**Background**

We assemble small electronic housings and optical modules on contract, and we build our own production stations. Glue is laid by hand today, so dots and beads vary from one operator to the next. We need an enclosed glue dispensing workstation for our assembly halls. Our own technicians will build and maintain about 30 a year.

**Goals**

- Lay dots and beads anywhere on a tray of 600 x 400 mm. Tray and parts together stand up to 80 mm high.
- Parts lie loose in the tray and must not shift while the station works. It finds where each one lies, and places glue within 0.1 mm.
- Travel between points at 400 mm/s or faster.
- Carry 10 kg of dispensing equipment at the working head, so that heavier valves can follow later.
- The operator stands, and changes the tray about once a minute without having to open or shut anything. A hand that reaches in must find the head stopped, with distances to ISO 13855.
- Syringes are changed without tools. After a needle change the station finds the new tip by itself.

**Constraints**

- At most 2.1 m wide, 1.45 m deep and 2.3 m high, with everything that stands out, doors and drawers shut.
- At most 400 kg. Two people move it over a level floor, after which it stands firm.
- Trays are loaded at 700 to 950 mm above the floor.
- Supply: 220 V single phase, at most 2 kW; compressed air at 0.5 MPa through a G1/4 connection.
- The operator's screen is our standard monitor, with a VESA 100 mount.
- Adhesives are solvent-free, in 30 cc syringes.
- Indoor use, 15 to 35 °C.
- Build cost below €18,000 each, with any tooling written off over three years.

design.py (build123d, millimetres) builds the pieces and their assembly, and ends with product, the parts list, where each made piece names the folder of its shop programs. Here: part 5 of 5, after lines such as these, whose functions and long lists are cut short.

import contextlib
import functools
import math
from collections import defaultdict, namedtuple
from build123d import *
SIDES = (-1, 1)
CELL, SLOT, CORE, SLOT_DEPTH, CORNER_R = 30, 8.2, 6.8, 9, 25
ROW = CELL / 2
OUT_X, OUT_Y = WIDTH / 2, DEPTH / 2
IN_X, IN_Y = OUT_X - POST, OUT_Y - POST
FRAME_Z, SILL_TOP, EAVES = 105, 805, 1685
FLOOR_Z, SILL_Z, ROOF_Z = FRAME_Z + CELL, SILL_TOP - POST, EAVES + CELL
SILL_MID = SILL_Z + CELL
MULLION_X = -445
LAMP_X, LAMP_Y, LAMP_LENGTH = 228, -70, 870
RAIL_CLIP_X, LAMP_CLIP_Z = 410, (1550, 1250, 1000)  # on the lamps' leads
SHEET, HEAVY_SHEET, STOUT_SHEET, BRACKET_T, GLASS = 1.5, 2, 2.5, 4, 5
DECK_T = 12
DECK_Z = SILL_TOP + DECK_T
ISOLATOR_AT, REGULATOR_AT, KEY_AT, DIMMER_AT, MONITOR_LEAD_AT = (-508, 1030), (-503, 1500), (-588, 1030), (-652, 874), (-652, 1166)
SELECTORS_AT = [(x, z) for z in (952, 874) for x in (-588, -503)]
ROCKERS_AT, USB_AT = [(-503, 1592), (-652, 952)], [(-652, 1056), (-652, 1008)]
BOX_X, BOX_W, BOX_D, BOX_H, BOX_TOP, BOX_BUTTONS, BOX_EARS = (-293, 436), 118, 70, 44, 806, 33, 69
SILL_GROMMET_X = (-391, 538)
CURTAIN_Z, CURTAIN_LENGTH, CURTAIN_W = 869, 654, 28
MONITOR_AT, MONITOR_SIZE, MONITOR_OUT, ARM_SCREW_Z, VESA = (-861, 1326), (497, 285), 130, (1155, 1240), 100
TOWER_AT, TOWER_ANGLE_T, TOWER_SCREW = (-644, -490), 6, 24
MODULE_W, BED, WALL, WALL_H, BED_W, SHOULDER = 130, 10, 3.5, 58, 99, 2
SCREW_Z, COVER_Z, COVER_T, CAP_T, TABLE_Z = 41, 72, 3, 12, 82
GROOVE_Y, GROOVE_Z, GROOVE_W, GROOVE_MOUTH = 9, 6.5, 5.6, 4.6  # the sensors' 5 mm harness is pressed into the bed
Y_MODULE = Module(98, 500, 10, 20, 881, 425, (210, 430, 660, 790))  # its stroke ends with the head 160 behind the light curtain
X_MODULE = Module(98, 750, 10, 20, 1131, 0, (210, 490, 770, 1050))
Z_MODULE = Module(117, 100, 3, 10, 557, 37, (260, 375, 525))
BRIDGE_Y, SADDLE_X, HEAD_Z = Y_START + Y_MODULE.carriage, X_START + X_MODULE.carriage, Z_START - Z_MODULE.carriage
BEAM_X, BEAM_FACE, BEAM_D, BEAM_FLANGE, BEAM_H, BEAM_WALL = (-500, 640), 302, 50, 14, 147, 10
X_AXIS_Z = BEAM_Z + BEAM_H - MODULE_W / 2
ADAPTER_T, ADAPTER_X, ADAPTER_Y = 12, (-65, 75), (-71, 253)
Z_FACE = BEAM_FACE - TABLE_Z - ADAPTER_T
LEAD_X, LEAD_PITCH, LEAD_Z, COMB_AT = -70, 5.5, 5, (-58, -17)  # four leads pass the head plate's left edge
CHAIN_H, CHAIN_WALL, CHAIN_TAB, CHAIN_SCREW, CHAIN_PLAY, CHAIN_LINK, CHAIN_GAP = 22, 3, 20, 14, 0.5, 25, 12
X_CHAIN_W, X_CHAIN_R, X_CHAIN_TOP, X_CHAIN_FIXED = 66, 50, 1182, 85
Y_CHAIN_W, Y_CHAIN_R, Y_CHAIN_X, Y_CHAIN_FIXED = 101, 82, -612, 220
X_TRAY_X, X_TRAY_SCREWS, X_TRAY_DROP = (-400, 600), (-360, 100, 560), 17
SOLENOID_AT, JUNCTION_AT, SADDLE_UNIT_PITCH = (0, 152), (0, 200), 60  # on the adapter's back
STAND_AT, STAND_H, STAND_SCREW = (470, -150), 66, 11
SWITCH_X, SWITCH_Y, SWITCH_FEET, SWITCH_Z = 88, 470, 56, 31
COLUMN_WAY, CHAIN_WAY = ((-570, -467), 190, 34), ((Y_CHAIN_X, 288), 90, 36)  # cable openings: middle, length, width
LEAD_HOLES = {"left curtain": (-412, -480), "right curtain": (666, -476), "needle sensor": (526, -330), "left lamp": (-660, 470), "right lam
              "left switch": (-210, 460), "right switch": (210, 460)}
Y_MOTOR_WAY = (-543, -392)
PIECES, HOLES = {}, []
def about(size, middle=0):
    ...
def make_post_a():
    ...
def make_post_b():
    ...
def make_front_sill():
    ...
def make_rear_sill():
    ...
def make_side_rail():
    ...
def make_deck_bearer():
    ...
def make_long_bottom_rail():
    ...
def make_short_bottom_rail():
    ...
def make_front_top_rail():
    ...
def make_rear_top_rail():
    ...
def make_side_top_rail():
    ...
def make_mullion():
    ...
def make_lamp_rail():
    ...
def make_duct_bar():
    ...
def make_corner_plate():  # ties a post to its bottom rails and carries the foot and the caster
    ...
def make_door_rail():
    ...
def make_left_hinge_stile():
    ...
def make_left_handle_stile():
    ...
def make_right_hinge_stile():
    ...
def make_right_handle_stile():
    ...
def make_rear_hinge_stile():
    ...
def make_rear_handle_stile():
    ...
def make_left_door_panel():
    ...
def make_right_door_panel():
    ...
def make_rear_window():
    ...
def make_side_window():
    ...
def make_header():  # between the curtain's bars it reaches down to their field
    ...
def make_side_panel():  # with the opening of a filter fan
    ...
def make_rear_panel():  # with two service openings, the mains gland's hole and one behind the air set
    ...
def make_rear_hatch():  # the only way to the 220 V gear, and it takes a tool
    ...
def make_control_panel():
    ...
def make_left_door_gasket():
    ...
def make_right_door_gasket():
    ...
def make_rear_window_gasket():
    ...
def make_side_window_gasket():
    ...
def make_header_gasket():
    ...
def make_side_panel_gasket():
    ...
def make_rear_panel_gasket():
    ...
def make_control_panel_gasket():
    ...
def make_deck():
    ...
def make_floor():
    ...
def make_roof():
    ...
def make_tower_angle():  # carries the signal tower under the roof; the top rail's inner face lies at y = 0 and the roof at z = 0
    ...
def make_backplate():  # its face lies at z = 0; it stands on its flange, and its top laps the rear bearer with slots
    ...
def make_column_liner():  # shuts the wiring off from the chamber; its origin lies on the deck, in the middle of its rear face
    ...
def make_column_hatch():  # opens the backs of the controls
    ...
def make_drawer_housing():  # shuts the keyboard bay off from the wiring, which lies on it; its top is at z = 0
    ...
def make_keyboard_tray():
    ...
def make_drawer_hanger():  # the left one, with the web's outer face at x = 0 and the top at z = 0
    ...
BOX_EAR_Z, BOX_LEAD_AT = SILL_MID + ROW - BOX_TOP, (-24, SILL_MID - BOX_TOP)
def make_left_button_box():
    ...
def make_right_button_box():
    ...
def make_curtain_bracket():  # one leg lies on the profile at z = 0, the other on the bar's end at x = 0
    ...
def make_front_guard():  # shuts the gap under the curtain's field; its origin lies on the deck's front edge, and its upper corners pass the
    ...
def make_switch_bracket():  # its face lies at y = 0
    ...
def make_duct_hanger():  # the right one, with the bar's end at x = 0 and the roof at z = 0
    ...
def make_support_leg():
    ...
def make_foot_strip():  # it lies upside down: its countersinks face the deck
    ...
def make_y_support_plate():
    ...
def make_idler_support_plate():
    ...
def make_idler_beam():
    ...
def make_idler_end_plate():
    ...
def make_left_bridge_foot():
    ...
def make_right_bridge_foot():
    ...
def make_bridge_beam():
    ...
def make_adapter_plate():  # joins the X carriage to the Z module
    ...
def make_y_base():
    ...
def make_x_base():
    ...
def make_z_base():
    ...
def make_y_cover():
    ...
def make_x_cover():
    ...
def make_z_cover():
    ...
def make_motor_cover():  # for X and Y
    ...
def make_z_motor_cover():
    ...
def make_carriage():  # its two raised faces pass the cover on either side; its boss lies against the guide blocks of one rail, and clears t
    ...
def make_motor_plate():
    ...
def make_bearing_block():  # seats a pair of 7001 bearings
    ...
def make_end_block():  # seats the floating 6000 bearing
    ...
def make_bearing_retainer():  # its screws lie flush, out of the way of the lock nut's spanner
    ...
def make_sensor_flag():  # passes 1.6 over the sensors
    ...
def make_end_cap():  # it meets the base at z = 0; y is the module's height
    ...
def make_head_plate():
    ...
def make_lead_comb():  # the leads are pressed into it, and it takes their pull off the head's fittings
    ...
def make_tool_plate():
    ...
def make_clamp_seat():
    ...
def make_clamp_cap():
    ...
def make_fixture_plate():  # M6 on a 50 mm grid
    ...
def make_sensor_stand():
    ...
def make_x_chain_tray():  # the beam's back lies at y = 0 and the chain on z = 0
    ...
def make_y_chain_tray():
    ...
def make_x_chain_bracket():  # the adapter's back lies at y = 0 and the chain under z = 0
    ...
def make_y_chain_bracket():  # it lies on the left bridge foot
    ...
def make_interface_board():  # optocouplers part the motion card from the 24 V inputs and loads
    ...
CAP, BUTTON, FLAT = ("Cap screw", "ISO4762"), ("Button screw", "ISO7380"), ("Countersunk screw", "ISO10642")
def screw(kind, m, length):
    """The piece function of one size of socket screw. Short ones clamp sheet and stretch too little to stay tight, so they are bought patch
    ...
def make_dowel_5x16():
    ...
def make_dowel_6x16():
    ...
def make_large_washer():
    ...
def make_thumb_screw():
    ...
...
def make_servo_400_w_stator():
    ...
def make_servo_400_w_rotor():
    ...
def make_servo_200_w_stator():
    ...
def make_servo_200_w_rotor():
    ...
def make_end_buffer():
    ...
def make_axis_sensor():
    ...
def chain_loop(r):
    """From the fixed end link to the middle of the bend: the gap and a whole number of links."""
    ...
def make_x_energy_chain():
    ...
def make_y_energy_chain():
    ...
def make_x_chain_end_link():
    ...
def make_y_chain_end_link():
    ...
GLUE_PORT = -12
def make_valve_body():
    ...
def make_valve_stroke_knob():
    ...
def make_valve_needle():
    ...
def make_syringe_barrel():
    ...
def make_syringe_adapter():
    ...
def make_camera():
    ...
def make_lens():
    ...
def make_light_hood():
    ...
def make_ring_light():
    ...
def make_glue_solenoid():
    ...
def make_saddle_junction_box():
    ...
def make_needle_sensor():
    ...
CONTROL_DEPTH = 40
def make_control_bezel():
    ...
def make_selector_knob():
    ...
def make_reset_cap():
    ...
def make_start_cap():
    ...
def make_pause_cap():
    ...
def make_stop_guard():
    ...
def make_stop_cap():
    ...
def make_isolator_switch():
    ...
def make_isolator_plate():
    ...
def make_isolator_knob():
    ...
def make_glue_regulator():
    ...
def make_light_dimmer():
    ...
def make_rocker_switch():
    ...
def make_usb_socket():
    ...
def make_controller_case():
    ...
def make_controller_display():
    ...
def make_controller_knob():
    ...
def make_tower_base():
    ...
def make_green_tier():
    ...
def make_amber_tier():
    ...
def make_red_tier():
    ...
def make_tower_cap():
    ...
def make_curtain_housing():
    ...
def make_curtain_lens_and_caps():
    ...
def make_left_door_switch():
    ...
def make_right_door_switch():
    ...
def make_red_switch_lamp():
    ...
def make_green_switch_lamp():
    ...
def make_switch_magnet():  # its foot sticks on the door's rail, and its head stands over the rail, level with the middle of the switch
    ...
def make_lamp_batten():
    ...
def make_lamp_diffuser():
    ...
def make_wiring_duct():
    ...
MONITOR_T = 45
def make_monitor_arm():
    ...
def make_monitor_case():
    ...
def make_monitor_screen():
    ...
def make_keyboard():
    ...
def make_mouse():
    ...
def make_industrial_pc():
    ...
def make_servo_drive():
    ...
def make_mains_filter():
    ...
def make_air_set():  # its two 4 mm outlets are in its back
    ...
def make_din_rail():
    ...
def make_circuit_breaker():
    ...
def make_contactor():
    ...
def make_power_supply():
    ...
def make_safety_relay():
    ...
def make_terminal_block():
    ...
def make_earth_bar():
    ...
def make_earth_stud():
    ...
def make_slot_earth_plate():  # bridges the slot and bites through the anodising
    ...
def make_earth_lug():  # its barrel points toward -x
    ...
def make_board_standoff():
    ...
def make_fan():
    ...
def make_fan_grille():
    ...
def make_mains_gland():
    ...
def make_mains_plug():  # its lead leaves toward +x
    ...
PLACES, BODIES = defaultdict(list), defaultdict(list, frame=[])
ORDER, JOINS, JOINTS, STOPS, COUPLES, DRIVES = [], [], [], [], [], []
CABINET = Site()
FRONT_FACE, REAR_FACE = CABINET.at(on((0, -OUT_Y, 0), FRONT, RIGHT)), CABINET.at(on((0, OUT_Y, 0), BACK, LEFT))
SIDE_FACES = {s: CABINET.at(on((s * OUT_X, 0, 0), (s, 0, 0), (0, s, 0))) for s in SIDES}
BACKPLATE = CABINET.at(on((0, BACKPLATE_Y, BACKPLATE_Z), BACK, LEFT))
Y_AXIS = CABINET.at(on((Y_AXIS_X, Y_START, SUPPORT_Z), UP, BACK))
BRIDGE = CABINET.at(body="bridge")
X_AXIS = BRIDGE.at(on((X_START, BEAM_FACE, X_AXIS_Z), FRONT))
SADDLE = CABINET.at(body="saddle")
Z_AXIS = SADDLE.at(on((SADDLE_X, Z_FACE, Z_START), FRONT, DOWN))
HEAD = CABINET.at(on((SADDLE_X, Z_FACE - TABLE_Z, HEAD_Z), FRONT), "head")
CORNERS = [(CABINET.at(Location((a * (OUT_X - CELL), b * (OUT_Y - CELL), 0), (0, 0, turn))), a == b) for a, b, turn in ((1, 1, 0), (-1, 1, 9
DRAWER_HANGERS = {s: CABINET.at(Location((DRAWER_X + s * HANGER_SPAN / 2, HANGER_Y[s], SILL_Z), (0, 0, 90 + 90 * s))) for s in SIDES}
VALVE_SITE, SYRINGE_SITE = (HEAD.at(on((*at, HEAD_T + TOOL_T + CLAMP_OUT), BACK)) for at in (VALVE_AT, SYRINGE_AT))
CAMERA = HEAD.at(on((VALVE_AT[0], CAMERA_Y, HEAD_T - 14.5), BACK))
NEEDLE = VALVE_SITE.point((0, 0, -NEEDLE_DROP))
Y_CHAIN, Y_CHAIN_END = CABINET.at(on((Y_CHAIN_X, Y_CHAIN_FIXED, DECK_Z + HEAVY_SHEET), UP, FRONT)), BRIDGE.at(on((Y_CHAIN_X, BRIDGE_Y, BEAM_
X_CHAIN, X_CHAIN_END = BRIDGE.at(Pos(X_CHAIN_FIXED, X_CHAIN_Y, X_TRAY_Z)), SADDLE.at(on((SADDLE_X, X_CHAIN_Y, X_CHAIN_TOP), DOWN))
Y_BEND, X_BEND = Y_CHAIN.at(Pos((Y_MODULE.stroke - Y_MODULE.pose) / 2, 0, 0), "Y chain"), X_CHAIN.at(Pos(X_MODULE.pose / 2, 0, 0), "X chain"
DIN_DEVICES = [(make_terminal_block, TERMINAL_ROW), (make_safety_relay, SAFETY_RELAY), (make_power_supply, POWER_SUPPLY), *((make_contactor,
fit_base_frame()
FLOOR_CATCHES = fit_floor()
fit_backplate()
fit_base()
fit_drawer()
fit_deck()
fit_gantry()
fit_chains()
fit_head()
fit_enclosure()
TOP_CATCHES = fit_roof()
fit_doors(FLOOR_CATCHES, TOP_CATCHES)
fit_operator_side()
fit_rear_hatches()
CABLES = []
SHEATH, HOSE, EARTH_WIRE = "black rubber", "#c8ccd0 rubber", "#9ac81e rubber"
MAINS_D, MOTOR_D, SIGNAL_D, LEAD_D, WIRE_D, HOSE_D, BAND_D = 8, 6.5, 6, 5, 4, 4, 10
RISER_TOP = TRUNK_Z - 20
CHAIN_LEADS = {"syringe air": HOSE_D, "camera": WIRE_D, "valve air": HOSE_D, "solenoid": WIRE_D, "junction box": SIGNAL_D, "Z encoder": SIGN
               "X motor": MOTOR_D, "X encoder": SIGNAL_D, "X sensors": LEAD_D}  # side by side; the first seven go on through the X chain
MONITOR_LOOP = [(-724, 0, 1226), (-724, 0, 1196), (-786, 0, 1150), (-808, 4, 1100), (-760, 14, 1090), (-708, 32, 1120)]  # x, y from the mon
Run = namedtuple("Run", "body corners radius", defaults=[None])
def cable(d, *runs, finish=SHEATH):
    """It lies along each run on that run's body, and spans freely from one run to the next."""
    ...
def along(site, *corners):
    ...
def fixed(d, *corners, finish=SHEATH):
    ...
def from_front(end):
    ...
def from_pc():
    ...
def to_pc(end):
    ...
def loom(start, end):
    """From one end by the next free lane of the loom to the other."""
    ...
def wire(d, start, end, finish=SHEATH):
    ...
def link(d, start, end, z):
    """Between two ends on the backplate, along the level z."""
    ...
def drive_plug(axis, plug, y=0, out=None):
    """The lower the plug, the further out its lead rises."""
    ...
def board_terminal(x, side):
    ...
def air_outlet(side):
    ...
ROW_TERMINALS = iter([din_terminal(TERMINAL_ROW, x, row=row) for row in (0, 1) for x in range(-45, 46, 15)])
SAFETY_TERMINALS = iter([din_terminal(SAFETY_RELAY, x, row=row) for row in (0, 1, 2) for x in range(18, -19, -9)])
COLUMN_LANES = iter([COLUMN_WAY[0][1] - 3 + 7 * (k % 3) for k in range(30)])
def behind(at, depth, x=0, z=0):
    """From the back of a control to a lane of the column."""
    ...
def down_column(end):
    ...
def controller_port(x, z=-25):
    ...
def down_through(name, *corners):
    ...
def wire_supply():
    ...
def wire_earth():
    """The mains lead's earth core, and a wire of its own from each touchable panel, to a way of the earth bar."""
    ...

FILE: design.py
def wire_cabinet():
    mode, set_up, lights, purge = SELECTORS_AT
    for k, (at, end) in enumerate(((mode, board_terminal(61, -1)), (set_up, next(SAFETY_TERMINALS)), (lights, next(ROW_TERMINALS)), (KEY_AT, next(SAFETY_TERMINALS)), (DIMMER_AT, next(ROW_TERMINALS)))):
        wire(WIRE_D, from_front(down_column(behind(at, CONTROL_DEPTH, 4 * (k % 3 - 1)))), end)
    for at, end in zip(ROCKERS_AT, (next(SAFETY_TERMINALS), next(ROW_TERMINALS))):
        wire(WIRE_D, from_front(down_column(behind(at, 17, 6))), end)
    for at, x in zip(USB_AT, (-4, 6)):
        fixed(WIRE_D, *to_pc(down_column(behind(at, 28, x))))
    fixed(WIRE_D, *behind(ROCKERS_AT[0], 17, -6), *controller_port(30, 25)[::-1])
    fixed(WIRE_D, *behind(purge, CONTROL_DEPTH), *controller_port(15)[::-1])
    wire(LEAD_D, from_front(down_column(controller_port(-30))), board_terminal(56, 1))
    wire(HOSE_D, from_front(down_column(behind(REGULATOR_AT, SHEET + 44, 12))), air_outlet(-1), finish=HOSE)
    fixed(HOSE_D, *behind(REGULATOR_AT, SHEET + 44, -12), *controller_port(30)[::-1], finish=HOSE)
    x, y = TOWER_AT[0] + 8, COLUMN_WAY[0][1]
    wire(LEAD_D, from_front(down_column([(*TOWER_AT, ROOF_Z + SHEET - 12), (*TOWER_AT, EAVES - 20), (x, y, EAVES - 70)])), board_terminal(46, 1))
    for s, d in zip(SIDES, (SIGNAL_D, WIRE_D)):  # the monitor's video and supply hang in a loop
        x, z, y = MONITOR_LEAD_AT[0] + 3 * s, MONITOR_LEAD_AT[1], -OUT_Y - MONITOR_OUT + MONITOR_T - 12
        hang = [(a + 3 * s, y + b, c + 2 * s * (k > 0)) for k, (a, b, c) in enumerate(MONITOR_LOOP)]
        inside = down_column([(x - 30, y + 46, 1118), (x, y + 56, 1092), (x, y + 72, z), (x, next(COLUMN_LANES), z)])
        cable(d, Run("frame", hang, 28), Run("frame", to_pc(inside) if s < 0 else loom(from_front(inside), next(ROW_TERMINALS))))
    for s, box, grommet, end in zip(SIDES, BOX_X, SILL_GROMMET_X, (board_terminal(34, -1), next(SAFETY_TERMINALS))):
        y = -OUT_Y - BOX_D / 2
        lead = BOX_LEAD_AT[0] - OUT_Y
        wire(LEAD_D, from_front([(box + s * (BOX_BUTTONS + 8), y + 6.5, SILL_MID), (box + s * (BOX_BUTTONS + 17), lead, SILL_MID), (grommet, lead, SILL_MID), (grommet, -IN_Y + 36, SILL_MID)]), end)
        fixed(WIRE_D, *[(box + t * (BOX_BUTTONS - 8), y, SILL_MID) for t in SIDES])
    for s, side, curtain in zip(SIDES, ("left", "right"), (MULLION_X + ROW + 18, IN_X - 14)):
        wire(LEAD_D, from_front(down_through(f"{side} curtain", (curtain, ROW - OUT_Y + CURTAIN_W / 2, CURTAIN_Z + 6))), next(SAFETY_TERMINALS))
        switch, end = down_through(f"{side} switch", (s * (SWITCH_X + 45), SWITCH_Y + 26, DECK_Z + SWITCH_Z + 14)), next(SAFETY_TERMINALS)
        if s < 0:
            link(LEAD_D, switch, end, RISER_TOP)
        else:
            wire(LEAD_D, switch, end)
        x, y = s * (LAMP_X + 8), IN_Y + CELL - CLIP_EYE
        eaves = [(x, LAMP_Y + LAMP_LENGTH / 2 - 20, EAVES - 8), (x, y, EAVES - 6), (s * (RAIL_CLIP_X - 90), y, EAVES - 3), (s * (RAIL_CLIP_X + 40), y, EAVES + 23), (s * (IN_X - 20), y, EAVES + 20)]
        down_post, hole = [(s * (IN_X + ROW), IN_Y - CLIP_EYE, z) for z in (EAVES + 5, DECK_Z + 120)], LEAD_HOLES[f"{side} lamp"]
        wire(SIGNAL_D, [*eaves, *down_post, (*hole, DECK_Z + 40), (*hole, SILL_TOP)], next(ROW_TERMINALS))
    (x, y), z, leg = STAND_AT, DECK_Z + STAND_H + 8, LEAD_HOLES["needle sensor"][0]
    wire(LEAD_D, from_front(down_through("needle sensor", (x + 20, y, z), (leg, y - 10, z - 18), (leg, y - 90, DECK_Z + 26))), board_terminal(46, -1))


SENSOR_INPUTS = {"X": -57, "Y": -42, "Z": -27}  # along the board's lower edge


def module_leads(site, m, side, motor_length, out):
    """The motor's and the encoder's cable, out through the gap between the wall and the cover, and the sensors' harness, along its groove and out through the end cap."""
    leads = [along(site, (x, side * PLUG_Y, 50), (x, side * (PLUG_Y + out), 50 + out)) for x in (m.motor - POWER_PLUG, m.motor - motor_length + ENCODER_PLUG)]
    for x in m.sensors:
        cable(2, Run(site.body, along(site, (x + 8, 4, BED + 3.5), (x, GROOVE_Y, BED + 3), (x - 14, GROOVE_Y, GROOVE_Z))))
    return [*leads, along(site, (m.sensors[-1] - 12, GROOVE_Y, GROOVE_Z), (-CAP_T - 22, GROOVE_Y, GROOVE_Z))]


def chain_lane(name, count, gap):
    """Across a chain that carries the first count leads."""
    names, sizes = list(CHAIN_LEADS), [d + gap for d in CHAIN_LEADS.values()][:count]
    k = names.index(name)
    return sum(sizes[:k]) + (sizes[k] - sum(sizes)) / 2


def through_chain(bend, r, y):
    """From the bend's start to its end, in the lane y."""
    low, high, loop = CHAIN_H / 2, CHAIN_H / 2 + 2 * r, chain_loop(r)
    return Run(bend.body, along(bend, (loop, y, low), (loop + r, y, low), (loop + r, y, high), (loop, y, high)), r)


def through_y_chain(name, source):
    """The runs from a terminal in the base to the bend's end, and the corners with which the bridge's run begins."""
    y, z, beyond = chain_lane(name, 10, 2), CHAIN_H / 2, -80
    way = Y_CHAIN_FIXED - CHAIN_WAY[0][1]
    end = along(Y_CHAIN, (0, y, z), (way, y, z), (way, y, -DECK_T - HEAVY_SHEET))
    frame = Run("frame", [*source, (*end[-1][:2], RISER_TOP), *end[::-1]] if name == "valve air" else loom(source, end))
    return [frame, through_chain(Y_BEND, Y_CHAIN_R, y)], along(Y_CHAIN_END, (0, -y, z), (beyond, -y, z))


def through_both_chains(name, source):
    """The runs from a terminal in the base to the X bend's end, and the corner with which the saddle's run begins."""
    runs, (start, foot) = through_y_chain(name, source)
    y, z = chain_lane(name, 7, 0.6), CHAIN_H / 2
    tray = along(X_CHAIN, (X_TRAY_X[0] - 40 - X_CHAIN_FIXED, y, z), (0, y, z))
    return [*runs, Run("bridge", [start, foot, (*foot[:2], tray[0][2]), *tray]), through_chain(X_BEND, X_CHAIN_R, y)], X_CHAIN_END.point((0, -y, z))


def over_to_head(k, *corners):
    """The top of the saddle's run and the head's run, between which a lead arches with slack for the Z stroke."""
    x, y = SADDLE_X - 150 + 7 * k, Z_FACE - 10
    edge = (SADDLE_X + LEAD_X - LEAD_PITCH * k, Z_FACE - TABLE_Z - LEAD_Z)
    return [(x, y, X_CHAIN_TOP + 8), (x + 6, y, X_CHAIN_TOP + 38)], Run("head", [(*edge, HEAD_Z - 15), (*edge, HEAD_Z - 45), *corners])


def wire_gantry():
    sources = lambda axis: (drive_plug(axis, "motor", 6), drive_plug(axis, "encoder"), board_terminal(SENSOR_INPUTS[axis], -1))
    middle = CHAIN_H / 2
    for d, source, lead, (x, y) in zip((MOTOR_D, SIGNAL_D, LEAD_D), sources("Y"), module_leads(Y_AXIS, Y_MODULE, 1, SERVO_400_LENGTH, 50), ((-4, 5), (-4, -4), (5, 0))):
        hole = (Y_MOTOR_WAY[0] + x, Y_MOTOR_WAY[1] + y)
        wire(d, from_front([*lead, (*hole, DECK_Z + 50), (*hole, SILL_TOP)]), source)
    for k, (name, source, lead) in enumerate(zip(("X motor", "X encoder", "X sensors"), sources("X"), module_leads(X_AXIS, X_MODULE, 1, SERVO_400_LENGTH, 54))):
        runs, (start, foot) = through_y_chain(name, source)
        (x, _, z), y = lead[-1], BEAM_FACE + 10 + 10 * k
        over = [(*foot[:2], z - 60), (foot[0], y, z), (x, y, z)] if k < 2 else [(*foot[:2], z)]
        cable(CHAIN_LEADS[name], *runs, Run("bridge", [start, foot, *over, *lead[::-1]]))
    power, encoder, sensors = module_leads(Z_AXIS, Z_MODULE, -1, SERVO_200_LENGTH, 34)
    for k, (name, source, (plug, gap)) in enumerate(zip(("Z motor", "Z encoder"), sources("Z"), (power, encoder))):
        runs, start = through_both_chains(name, source)
        x, y, side = SADDLE_X - 160 - 8 * k, Z_FACE - 60 + 10 * k, SADDLE_X - 76 - 8 * k
        cable(CHAIN_LEADS[name], *runs, Run("saddle", [start, (x, *start[1:]), (x, y, start[2]), (side, y, HEAD_Z + 50), (side - 8, y - 20, gap[2] - 50), gap, plug]))
    back = Z_FACE + ADAPTER_T + 11
    solenoid, junction = (Vector(SADDLE_X + x, back, X_AXIS_Z + y) for x, y in (SOLENOID_AT, JUNCTION_AT))
    x, y, z = sensors[-1]
    cable(LEAD_D, Run("saddle", [*sensors, (x, y + 36, z), (x, back, junction.Z + 14)]))
    for k, (name, source, port, finish) in enumerate((("valve air", air_outlet(1), solenoid + Vector(-36, 0, 9), HOSE), ("solenoid", from_front(down_column(controller_port(-15))), solenoid + Vector(-36, 0, 0), SHEATH),
                                                       ("junction box", sources("Z")[2], junction + Vector(-36, 0, 7), SHEATH))):
        runs, start = through_both_chains(name, source)
        x = SADDLE_X - 56 - 8 * k
        cable(CHAIN_LEADS[name], *runs, Run("saddle", [start, (x, *start[1:]), (x, start[1], port.Z), (x, back, port.Z), port]), finish=finish)
    over = lambda site, z, x=0: along(site, (x, 0, z + 45), (0, 0, z))
    for name, k, source, end, finish in (("camera", 2, from_pc(), over(CAMERA, 56), SHEATH), ("syringe air", 0, from_front(down_column(controller_port(0))), over(SYRINGE_SITE, 68, -7), HOSE)):
        runs, start = through_both_chains(name, source)
        (foot, top), head = over_to_head(k, *end)
        cable(CHAIN_LEADS[name], *runs, Run("saddle", [start, (foot[0], *start[1:]), foot, top]), head, finish=finish)
    light = along(CAMERA, (-47, 0, 130), (-47, 0, -96), (-32, 0, -96))
    for k, unit, end, finish in ((1, solenoid, over(VALVE_SITE, 102), HOSE), (3, junction, light, SHEATH)):
        (foot, top), head = over_to_head(k, *end)
        port = unit + Vector(-36, 0, -9)
        cable(HOSE_D, Run("saddle", [port, (foot[0] + 30, back, port.Z), (foot[0], back + 20, foot[2]), foot, top]), head, finish=finish)
    tip, port = SYRINGE_SITE.point((0, 0, -52)), VALVE_SITE.point((20, 0, GLUE_PORT))
    cable(HOSE_D, Run("head", [tip, (*tip[:2], port[2]), port]), finish="clear")
    for site, bend, end, w, r in ((Y_CHAIN, Y_BEND, Y_CHAIN_END, Y_CHAIN_W, Y_CHAIN_R), (X_CHAIN, X_BEND, X_CHAIN_END, X_CHAIN_W, X_CHAIN_R)):
        for y in about(w - 2 * CHAIN_WALL - BAND_D - 1):  # the chain's side bands
            cable(BAND_D, Run(site.body, along(site, (-CHAIN_TAB, y, middle), (0, y, middle))), through_chain(bend, r, y), Run(end.body, along(end, (0, -y, middle), (-CHAIN_TAB, -y, middle))), finish="#1c1c24 plastic")


wire_supply()
wire_earth()
wire_cabinet()
wire_gantry()


def copies(make):
    return [place * make() for place in PLACES[make]]


if __name__ == "__main__":
    assembly = Compound(children=[
        *copies(make_long_bottom_rail),  # Long bottom rail
        *copies(make_post_a),  # Post A
        *copies(make_short_bottom_rail),  # Short bottom rail
        *copies(make_post_b),  # Post B
        *copies(make_hammer_nut_m6),  # Hammer nut M6
        *copies(make_corner_plate),  # Corner plate
        *copies(make_caster_stem),  # Caster stem
        *copies(make_caster_fork),  # Caster fork
        *copies(make_caster_wheel),  # Caster wheel
        *copies(make_caster_lock_nut),  # Caster lock nut
        *copies(make_foot_pad),  # Foot pad
        *copies(make_foot_stem),  # Foot stem
        *copies(make_foot_lock_nut),  # Foot lock nut
        *copies(make_hammer_nut_m5),  # Hammer nut M5
        *copies(make_floor),  # Floor
        *copies(make_clinch_nut_m4),  # Clinch nut M4
        *copies(make_earth_lug),  # Earth lug
        *copies(make_cable_clip),  # Cable clip
        *copies(make_industrial_pc),  # Industrial PC
        *copies(make_floor_catch),  # Floor catch
        *copies(make_backplate),  # Backplate
        *copies(make_clinch_nut_m3),  # Clinch nut M3
        *copies(make_edge_grommet),  # Edge grommet
        *copies(make_grommet),  # Grommet
        *copies(make_servo_drive),  # Servo drive
        *copies(make_mains_filter),  # Mains filter
        *copies(make_din_rail),  # DIN rail
        *copies(make_terminal_block),  # Terminal block
        *copies(make_safety_relay),  # Safety relay
        *copies(make_power_supply),  # Power supply
        *copies(make_contactor),  # Contactor
        *copies(make_circuit_breaker),  # Circuit breaker
        *copies(make_earth_bar),  # Earth bar
        *copies(make_board_standoff),  # Board standoff
        *copies(make_interface_board),  # Interface board
        *copies(make_side_panel),  # Side panel
        *copies(make_earth_stud),  # Earth stud
        *copies(make_earth_nut),  # Earth nut
        *copies(make_rear_panel),  # Rear panel

        *copies(make_side_rail),  # Side rail
        *copies(make_deck_bearer),  # Deck bearer
        *copies(make_loom_hanger),  # Loom hanger
        *copies(make_hammer_nut_m4),  # Hammer nut M4
        *copies(make_slot_earth_plate),  # Slot earth plate
        *copies(make_front_sill),  # Front sill
        *copies(make_mullion),  # Mullion
        *copies(make_rear_sill),  # Rear sill
        *copies(make_hole_plug),  # Hole plug
        *copies(make_side_panel_gasket),  # Side panel gasket
        *copies(make_rear_panel_gasket),  # Rear panel gasket
        *copies(make_fan),  # Fan
        *copies(make_fan_grille),  # Fan grille
        *copies(make_mains_gland),  # Mains gland
        *copies(make_ring_nut),  # Ring nut
        *copies(make_mains_plug),  # Mains plug
        *copies(make_air_set),  # Air set
        *copies(make_drawer_housing),  # Drawer housing
        *copies(make_keyboard_tray),  # Keyboard tray
        *copies(make_slide_channel),  # Slide channel
        *copies(make_slide_runner),  # Slide runner
        *copies(make_drawer_hanger),  # Drawer hanger
        *copies(make_keyboard),  # Keyboard
        *copies(make_mouse),  # Mouse
        *copies(make_deck),  # Deck
        *copies(make_sensor_stand),  # Sensor stand
        *copies(make_needle_sensor),  # Needle sensor
        *copies(make_large_grommet),  # Large grommet
        *copies(make_dowel_6x16),  # Dowel 6x16
        *copies(make_fixture_plate),  # Fixture plate
        *copies(make_switch_bracket),  # Switch bracket
        *copies(make_left_door_switch),  # Left door switch
        *copies(make_red_switch_lamp),  # Red switch lamp
        *copies(make_right_door_switch),  # Right door switch
        *copies(make_green_switch_lamp),  # Green switch lamp
        *copies(make_foot_strip),  # Foot strip
        *copies(make_support_leg),  # Support leg
        *copies(make_y_support_plate),  # Y support plate
        *copies(make_idler_support_plate),  # Idler support plate
        *copies(make_y_base),  # Y base
        *copies(make_axis_sensor),  # Axis sensor
        *copies(make_y_rail),  # Y rail
        *copies(make_guide_block),  # Guide block
        *copies(make_carriage),  # Carriage
        *copies(make_sensor_flag),  # Sensor flag
        *copies(make_y_ball_screw),  # Y ball screw
        *copies(make_ball_nut_lead_20),  # Ball nut lead 20
        *copies(make_bearing_block),  # Bearing block
        *copies(make_thrust_bearing_outer),  # Thrust bearing outer
        *copies(make_thrust_bearing_inner),  # Thrust bearing inner
        *copies(make_bearing_retainer),  # Bearing retainer
        *copies(make_end_buffer),  # End buffer
        *copies(make_screw_lock_nut),  # Screw lock nut
        *copies(make_end_bearing_outer),  # End bearing outer
        *copies(make_end_bearing_inner),  # End bearing inner
        *copies(make_circlip),  # Circlip
        *copies(make_end_block),  # End block
        *copies(make_coupling),  # Coupling
        *copies(make_motor_plate),  # Motor plate
        *copies(make_servo_400_w_stator),  # Servo 400 W stator
        *copies(make_servo_400_w_rotor),  # Servo 400 W rotor
        *copies(make_y_cover),  # Y cover
        *copies(make_motor_cover),  # Motor cover
        *copies(make_end_cap),  # End cap
        *copies(make_dowel_5x16),  # Dowel 5x16
        *copies(make_idler_beam),  # Idler beam
        *copies(make_large_washer),  # Large washer
        *copies(make_idler_rail),  # Idler rail
        *copies(make_idler_end_plate),  # Idler end plate
        *copies(make_left_bridge_foot),  # Left bridge foot
        *copies(make_right_bridge_foot),  # Right bridge foot
        *copies(make_bridge_beam),  # Bridge beam
        *copies(make_x_base),  # X base
        *copies(make_x_rail),  # X rail
        *copies(make_x_ball_screw),  # X ball screw
        *copies(make_x_cover),  # X cover
        *copies(make_adapter_plate),  # Adapter plate
        *copies(make_glue_solenoid),  # Glue solenoid
        *copies(make_saddle_junction_box),  # Saddle junction box
        *copies(make_z_base),  # Z base
        *copies(make_z_rail),  # Z rail
        *copies(make_z_ball_screw),  # Z ball screw
        *copies(make_ball_nut_lead_10),  # Ball nut lead 10
        *copies(make_servo_200_w_stator),  # Servo 200 W stator
        *copies(make_servo_200_w_rotor),  # Servo 200 W rotor
        *copies(make_z_cover),  # Z cover
        *copies(make_z_motor_cover),  # Z motor cover
        *copies(make_y_chain_tray),  # Y chain tray
        *copies(make_y_chain_end_link),  # Y chain end link
        *copies(make_y_energy_chain),  # Y energy chain
        *copies(make_y_chain_bracket),  # Y chain bracket
        *copies(make_x_chain_tray),  # X chain tray
        *copies(make_x_chain_end_link),  # X chain end link
        *copies(make_x_energy_chain),  # X energy chain
        *copies(make_x_chain_bracket),  # X chain bracket
        *copies(make_head_plate),  # Head plate
        *copies(make_lead_comb),  # Lead comb
        *copies(make_tool_plate),  # Tool plate
        *copies(make_clamp_seat),  # Clamp seat
        *copies(make_camera),  # Camera
        *copies(make_lens),  # Lens
        *copies(make_light_hood),  # Light hood
        *copies(make_ring_light),  # Ring light
        *copies(make_valve_body),  # Valve body
        *copies(make_valve_stroke_knob),  # Valve stroke knob
        *copies(make_valve_needle),  # Valve needle
        *copies(make_clamp_cap),  # Clamp cap
        *copies(make_syringe_barrel),  # Syringe barrel
        *copies(make_syringe_adapter),  # Syringe adapter
        *copies(make_thumb_screw),  # Thumb screw
        *copies(make_control_panel),  # Control panel
        *copies(make_control_bezel),  # Control bezel
        *copies(make_selector_knob),  # Selector knob
        *copies(make_reset_cap),  # Reset cap
        *copies(make_light_dimmer),  # Light dimmer
        *copies(make_isolator_switch),  # Isolator switch
        *copies(make_isolator_plate),  # Isolator plate
        *copies(make_isolator_knob),  # Isolator knob
        *copies(make_glue_regulator),  # Glue regulator
        *copies(make_rocker_switch),  # Rocker switch
        *copies(make_usb_socket),  # USB socket
        *copies(make_split_grommet),  # Split grommet
        *copies(make_controller_case),  # Controller case
        *copies(make_controller_display),  # Controller display
        *copies(make_controller_knob),  # Controller knob
        *copies(make_column_liner),  # Column liner
        *copies(make_column_hatch),  # Column hatch
        *copies(make_curtain_housing),  # Curtain housing
        *copies(make_curtain_lens_and_caps),  # Curtain lens and caps
        *copies(make_curtain_bracket),  # Curtain bracket
        *copies(make_front_guard),  # Front guard
        *copies(make_header),  # Header
        *copies(make_side_window),  # Side window
        *copies(make_front_top_rail),  # Front top rail
        *copies(make_rear_top_rail),  # Rear top rail
        *copies(make_side_top_rail),  # Side top rail
        *copies(make_control_panel_gasket),  # Control panel gasket
        *copies(make_header_gasket),  # Header gasket
        *copies(make_side_window_gasket),  # Side window gasket
        *copies(make_corner_cap),  # Corner cap
        *copies(make_lamp_rail),  # Lamp rail
        *copies(make_gusset),  # Gusset
        *copies(make_lamp_batten),  # Lamp batten
        *copies(make_lamp_diffuser),  # Lamp diffuser
        *copies(make_top_catch),  # Top catch
        *copies(make_tower_angle),  # Tower angle
        *copies(make_roof),  # Roof
        *copies(make_green_tier),  # Green tier
        *copies(make_amber_tier),  # Amber tier
        *copies(make_red_tier),  # Red tier
        *copies(make_tower_cap),  # Tower cap
        *copies(make_tower_base),  # Tower base
        *copies(make_duct_bar),  # Duct bar
        *copies(make_wiring_duct),  # Wiring duct
        *copies(make_duct_hanger),  # Duct hanger
        *copies(make_door_rail),  # Door rail
        *copies(make_left_handle_stile),  # Left handle stile
        *copies(make_left_hinge_stile),  # Left hinge stile
        *copies(make_left_door_panel),  # Left door panel
        *copies(make_left_door_gasket),  # Left door gasket
        *copies(make_door_handle),  # Door handle
        *copies(make_catch_plate),  # Catch plate
        *copies(make_hinge_frame_leaf),  # Hinge frame leaf
        *copies(make_hinge_door_leaf),  # Hinge door leaf
        *copies(make_right_handle_stile),  # Right handle stile
        *copies(make_right_hinge_stile),  # Right hinge stile
        *copies(make_right_door_panel),  # Right door panel
        *copies(make_right_door_gasket),  # Right door gasket
        *copies(make_rear_handle_stile),  # Rear handle stile
        *copies(make_rear_hinge_stile),  # Rear hinge stile
        *copies(make_rear_window),  # Rear window
        *copies(make_rear_window_gasket),  # Rear window gasket
        *copies(make_switch_magnet),  # Switch magnet
        *copies(make_left_button_box),  # Left button box
        *copies(make_pause_cap),  # Pause cap
        *copies(make_start_cap),  # Start cap
        *copies(make_right_button_box),  # Right button box
        *copies(make_stop_guard),  # Stop guard
        *copies(make_stop_cap),  # Stop cap
        *copies(make_monitor_arm),  # Monitor arm
        *copies(make_monitor_case),  # Monitor case
        *copies(make_monitor_screen),  # Monitor screen
        *copies(make_rear_hatch),  # Rear hatch
        *copies(screw(BUTTON, 3, 6)),  # Button screw M3x6
        *copies(screw(BUTTON, 3, 8)),  # Button screw M3x8
        *copies(screw(BUTTON, 3, 10)),  # Button screw M3x10
        *copies(screw(BUTTON, 4, 6)),  # Button screw M4x6
        *copies(screw(BUTTON, 4, 8)),  # Button screw M4x8
        *copies(screw(BUTTON, 4, 10)),  # Button screw M4x10
        *copies(screw(BUTTON, 4, 12)),  # Button screw M4x12
        *copies(screw(BUTTON, 5, 8)),  # Button screw M5x8
        *copies(screw(BUTTON, 5, 10)),  # Button screw M5x10
        *copies(screw(BUTTON, 5, 12)),  # Button screw M5x12
        *copies(screw(BUTTON, 6, 20)),  # Button screw M6x20
        *copies(screw(BUTTON, 8, 16)),  # Button screw M8x16
        *copies(screw(BUTTON, 8, 40)),  # Button screw M8x40
        *copies(screw(CAP, 3, 10)),  # Cap screw M3x10
        *copies(screw(CAP, 3, 16)),  # Cap screw M3x16
        *copies(screw(CAP, 4, 10)),  # Cap screw M4x10
        *copies(screw(CAP, 4, 16)),  # Cap screw M4x16
        *copies(screw(CAP, 4, 20)),  # Cap screw M4x20
        *copies(screw(CAP, 4, 25)),  # Cap screw M4x25
        *copies(screw(CAP, 4, 30)),  # Cap screw M4x30
        *copies(screw(CAP, 5, 12)),  # Cap screw M5x12
        *copies(screw(CAP, 5, 16)),  # Cap screw M5x16
        *copies(screw(CAP, 5, 20)),  # Cap screw M5x20
        *copies(screw(CAP, 5, 25)),  # Cap screw M5x25
        *copies(screw(CAP, 6, 25)),  # Cap screw M6x25
        *copies(screw(CAP, 8, 20)),  # Cap screw M8x20
        *copies(screw(FLAT, 3, 6)),  # Countersunk screw M3x6
        *copies(screw(FLAT, 3, 8)),  # Countersunk screw M3x8
        *copies(screw(FLAT, 3, 10)),  # Countersunk screw M3x10
        *copies(screw(FLAT, 3, 16)),  # Countersunk screw M3x16
        *copies(screw(FLAT, 4, 8)),  # Countersunk screw M4x8
        *copies(screw(FLAT, 4, 12)),  # Countersunk screw M4x12
        *copies(screw(FLAT, 4, 20)),  # Countersunk screw M4x20
        *copies(screw(FLAT, 4, 25)),  # Countersunk screw M4x25
        *copies(screw(FLAT, 5, 14)),  # Countersunk screw M5x14
        *copies(screw(FLAT, 6, 16)),  # Countersunk screw M6x16
        *copies(screw(FLAT, 6, 20)),  # Countersunk screw M6x20
        *copies(screw(FLAT, 6, 30)),  # Countersunk screw M6x30
        *copies(screw(FLAT, 8, 25)),  # Countersunk screw M8x25
        *copies(screw(FLAT, 10, 30)),  # Countersunk screw M10x30
    ])

    product = {
        "name": "Enclosed glue dispensing workstation",
        "yearly": 30,
        "pieces": PIECES,
        "bodies": BODIES,
        "joins": JOINS,
        "joints": JOINTS,
        "stops": STOPS,
        "couples": COUPLES,
        "drives": DRIVES,
        "tools": [{"on": "Valve needle-1", "at": NEEDLE, "payload_kg": 10}],
        # Rails
        #   220 V 10 A: plug, gland, and unbroken to the isolator on the column; then the C10 30 mA breaker and the filter. From there the power supply,
        #     the PC (0.6 A) and the drives' control supply, and through both contactors the drives' power (5 A rated in all). The earth core goes to the
        #     earth bar; frame, floor, deck, liner, drawer housing, front doors and steel panels each have a wire to it, and PC, supply, drives and motors
        #     an earth core in their own cables.
        #   24 V 10 A: power supply, terminal row with a 2 A fuse in each way; it feeds the safety controller, monitor (0.9 A), work lights (0.9 A),
        #     fans (0.35 A; the left one blows in, the right one out) and the interface board, with a return lead for the sensors and buttons.
        #     The board feeds the sensors, brake, ring light and tower.
        #   5 V 0.9 A: each USB port of the PC, for the camera and the two panel sockets.
        #   Air 0.5 MPa: air set on the rear panel; one 4 mm hose through the panel regulator and the dispense controller to the syringe, one through
        #     the glue solenoid to the valve.
        # Drives, each 2.8 A rated and 8.4 A peak, commanded by the PC's motion card over the bus cable
        #   Every cable in the energy chains is chain-rated, for bends down to 7.5 times its diameter.
        #   Y motor, 400 W: first drive; motor cable 4 x 0.75 mm2 (6.5 mm) and encoder cable (6 mm), through the deck.
        #   X motor, 400 W: second drive; the same two cables, through the Y chain.
        #   Z motor, 200 W: third drive; the same two, through both chains. Its brake (24 V 0.3 A) is a pair in the motor cable,
        #     fed from output BRAKE through a delayed output of the safety controller and the drive's own brake contact. On a loss of mains or an alarm
        #     the drive opens that contact at once, on the coil's side of the board's diode; on a loss of mains it holds the head from its DC link until the brake has shut.
        # Interface board, with a ribbon to the motion card
        #   Limit and home sensors: inputs X_, Y_ and Z_MIN, HOME and MAX, one 5 mm harness an axis; that of Z ends in the saddle's junction box.
        #     Each pair of limits goes on to its drive's overtravel inputs, and the drive brakes by itself; from full speed the buffers take what is left.
        #   Junction box: 6 mm trunk through both chains, with the Z sensors and the ring light (LIGHT).
        #   Left button box: START_L and PAUSE. Needle aligner: NEEDLE_X and NEEDLE_Y. Mode selector: AUTO.
        #   Signal tower: RED, AMBER and GREEN. Dispense controller: SHOT.
        # Dispense controller, 24 V 0.45 A from the safety controller through the upper rocker switch
        #   It shows the syringe's pressure, and times the glue solenoid over a 4 mm lead through both chains, on SHOT or the purge selector.
        #   Switched off, it shuts the syringe's air off and vents it, for a change of glue.
        # Safety controller; it passes SAFE and START_R to the board
        #   Stop button, light curtain and both door switches: a two-channel input and a 5 mm lead each; reset button and set-up selector, 4 mm leads.
        #   Curtain or door: SS1 over the drives' safety lead. They brake at 10 m/s2, then go to STO, and keep their supply and their position; the start
        #     button restarts them. Curtain 12 ms, controller 8, drive 5 and braking 50 make 75 ms: 150 mm by ISO 13855, and the head stays 160 away.
        #   Stop button: the same, and after 0.2 s both contactors cut the drives' power and the dispense controller goes off, until the reset button is pressed.
        #     Each contactor's lead has a pair for its coil, and one from its mirror contact to the feedback input.
        # Fans, work lights, their selector and dimmer, and the lower rocker switch: terminal row, a lead each.
        "cables": CABLES,
        "carries": [{"on": ["Fixture plate-1"], "newtons": 300}],
        "order": ORDER,
        "show": [
            {"move": {"Y": -300, "X": 150}, "seconds": 1},
            {"move": {"Z": 60}, "seconds": 0.4},
            {"move": {"X": 560}, "seconds": 1, "steady": True},
            {"move": {"Y": -60}, "seconds": 0.7, "steady": True},
            {"move": {"X": 150}, "seconds": 1, "steady": True},
            {"move": {"Y": -300}, "seconds": 0.7, "steady": True},
            {"move": {"Z": 0}, "seconds": 0.4},
            {"move": {"Y": 0, "X": 0}, "seconds": 1},
        ],
        "spec": {
            "grams": 312000,
            "size": [1870, None, 2030],
            "mates": [["Air set-1", "G1/4"], ["Monitor arm-1", "VESA 100"]],
            "volts": 220,
            "watts": 2000,
        },
    }
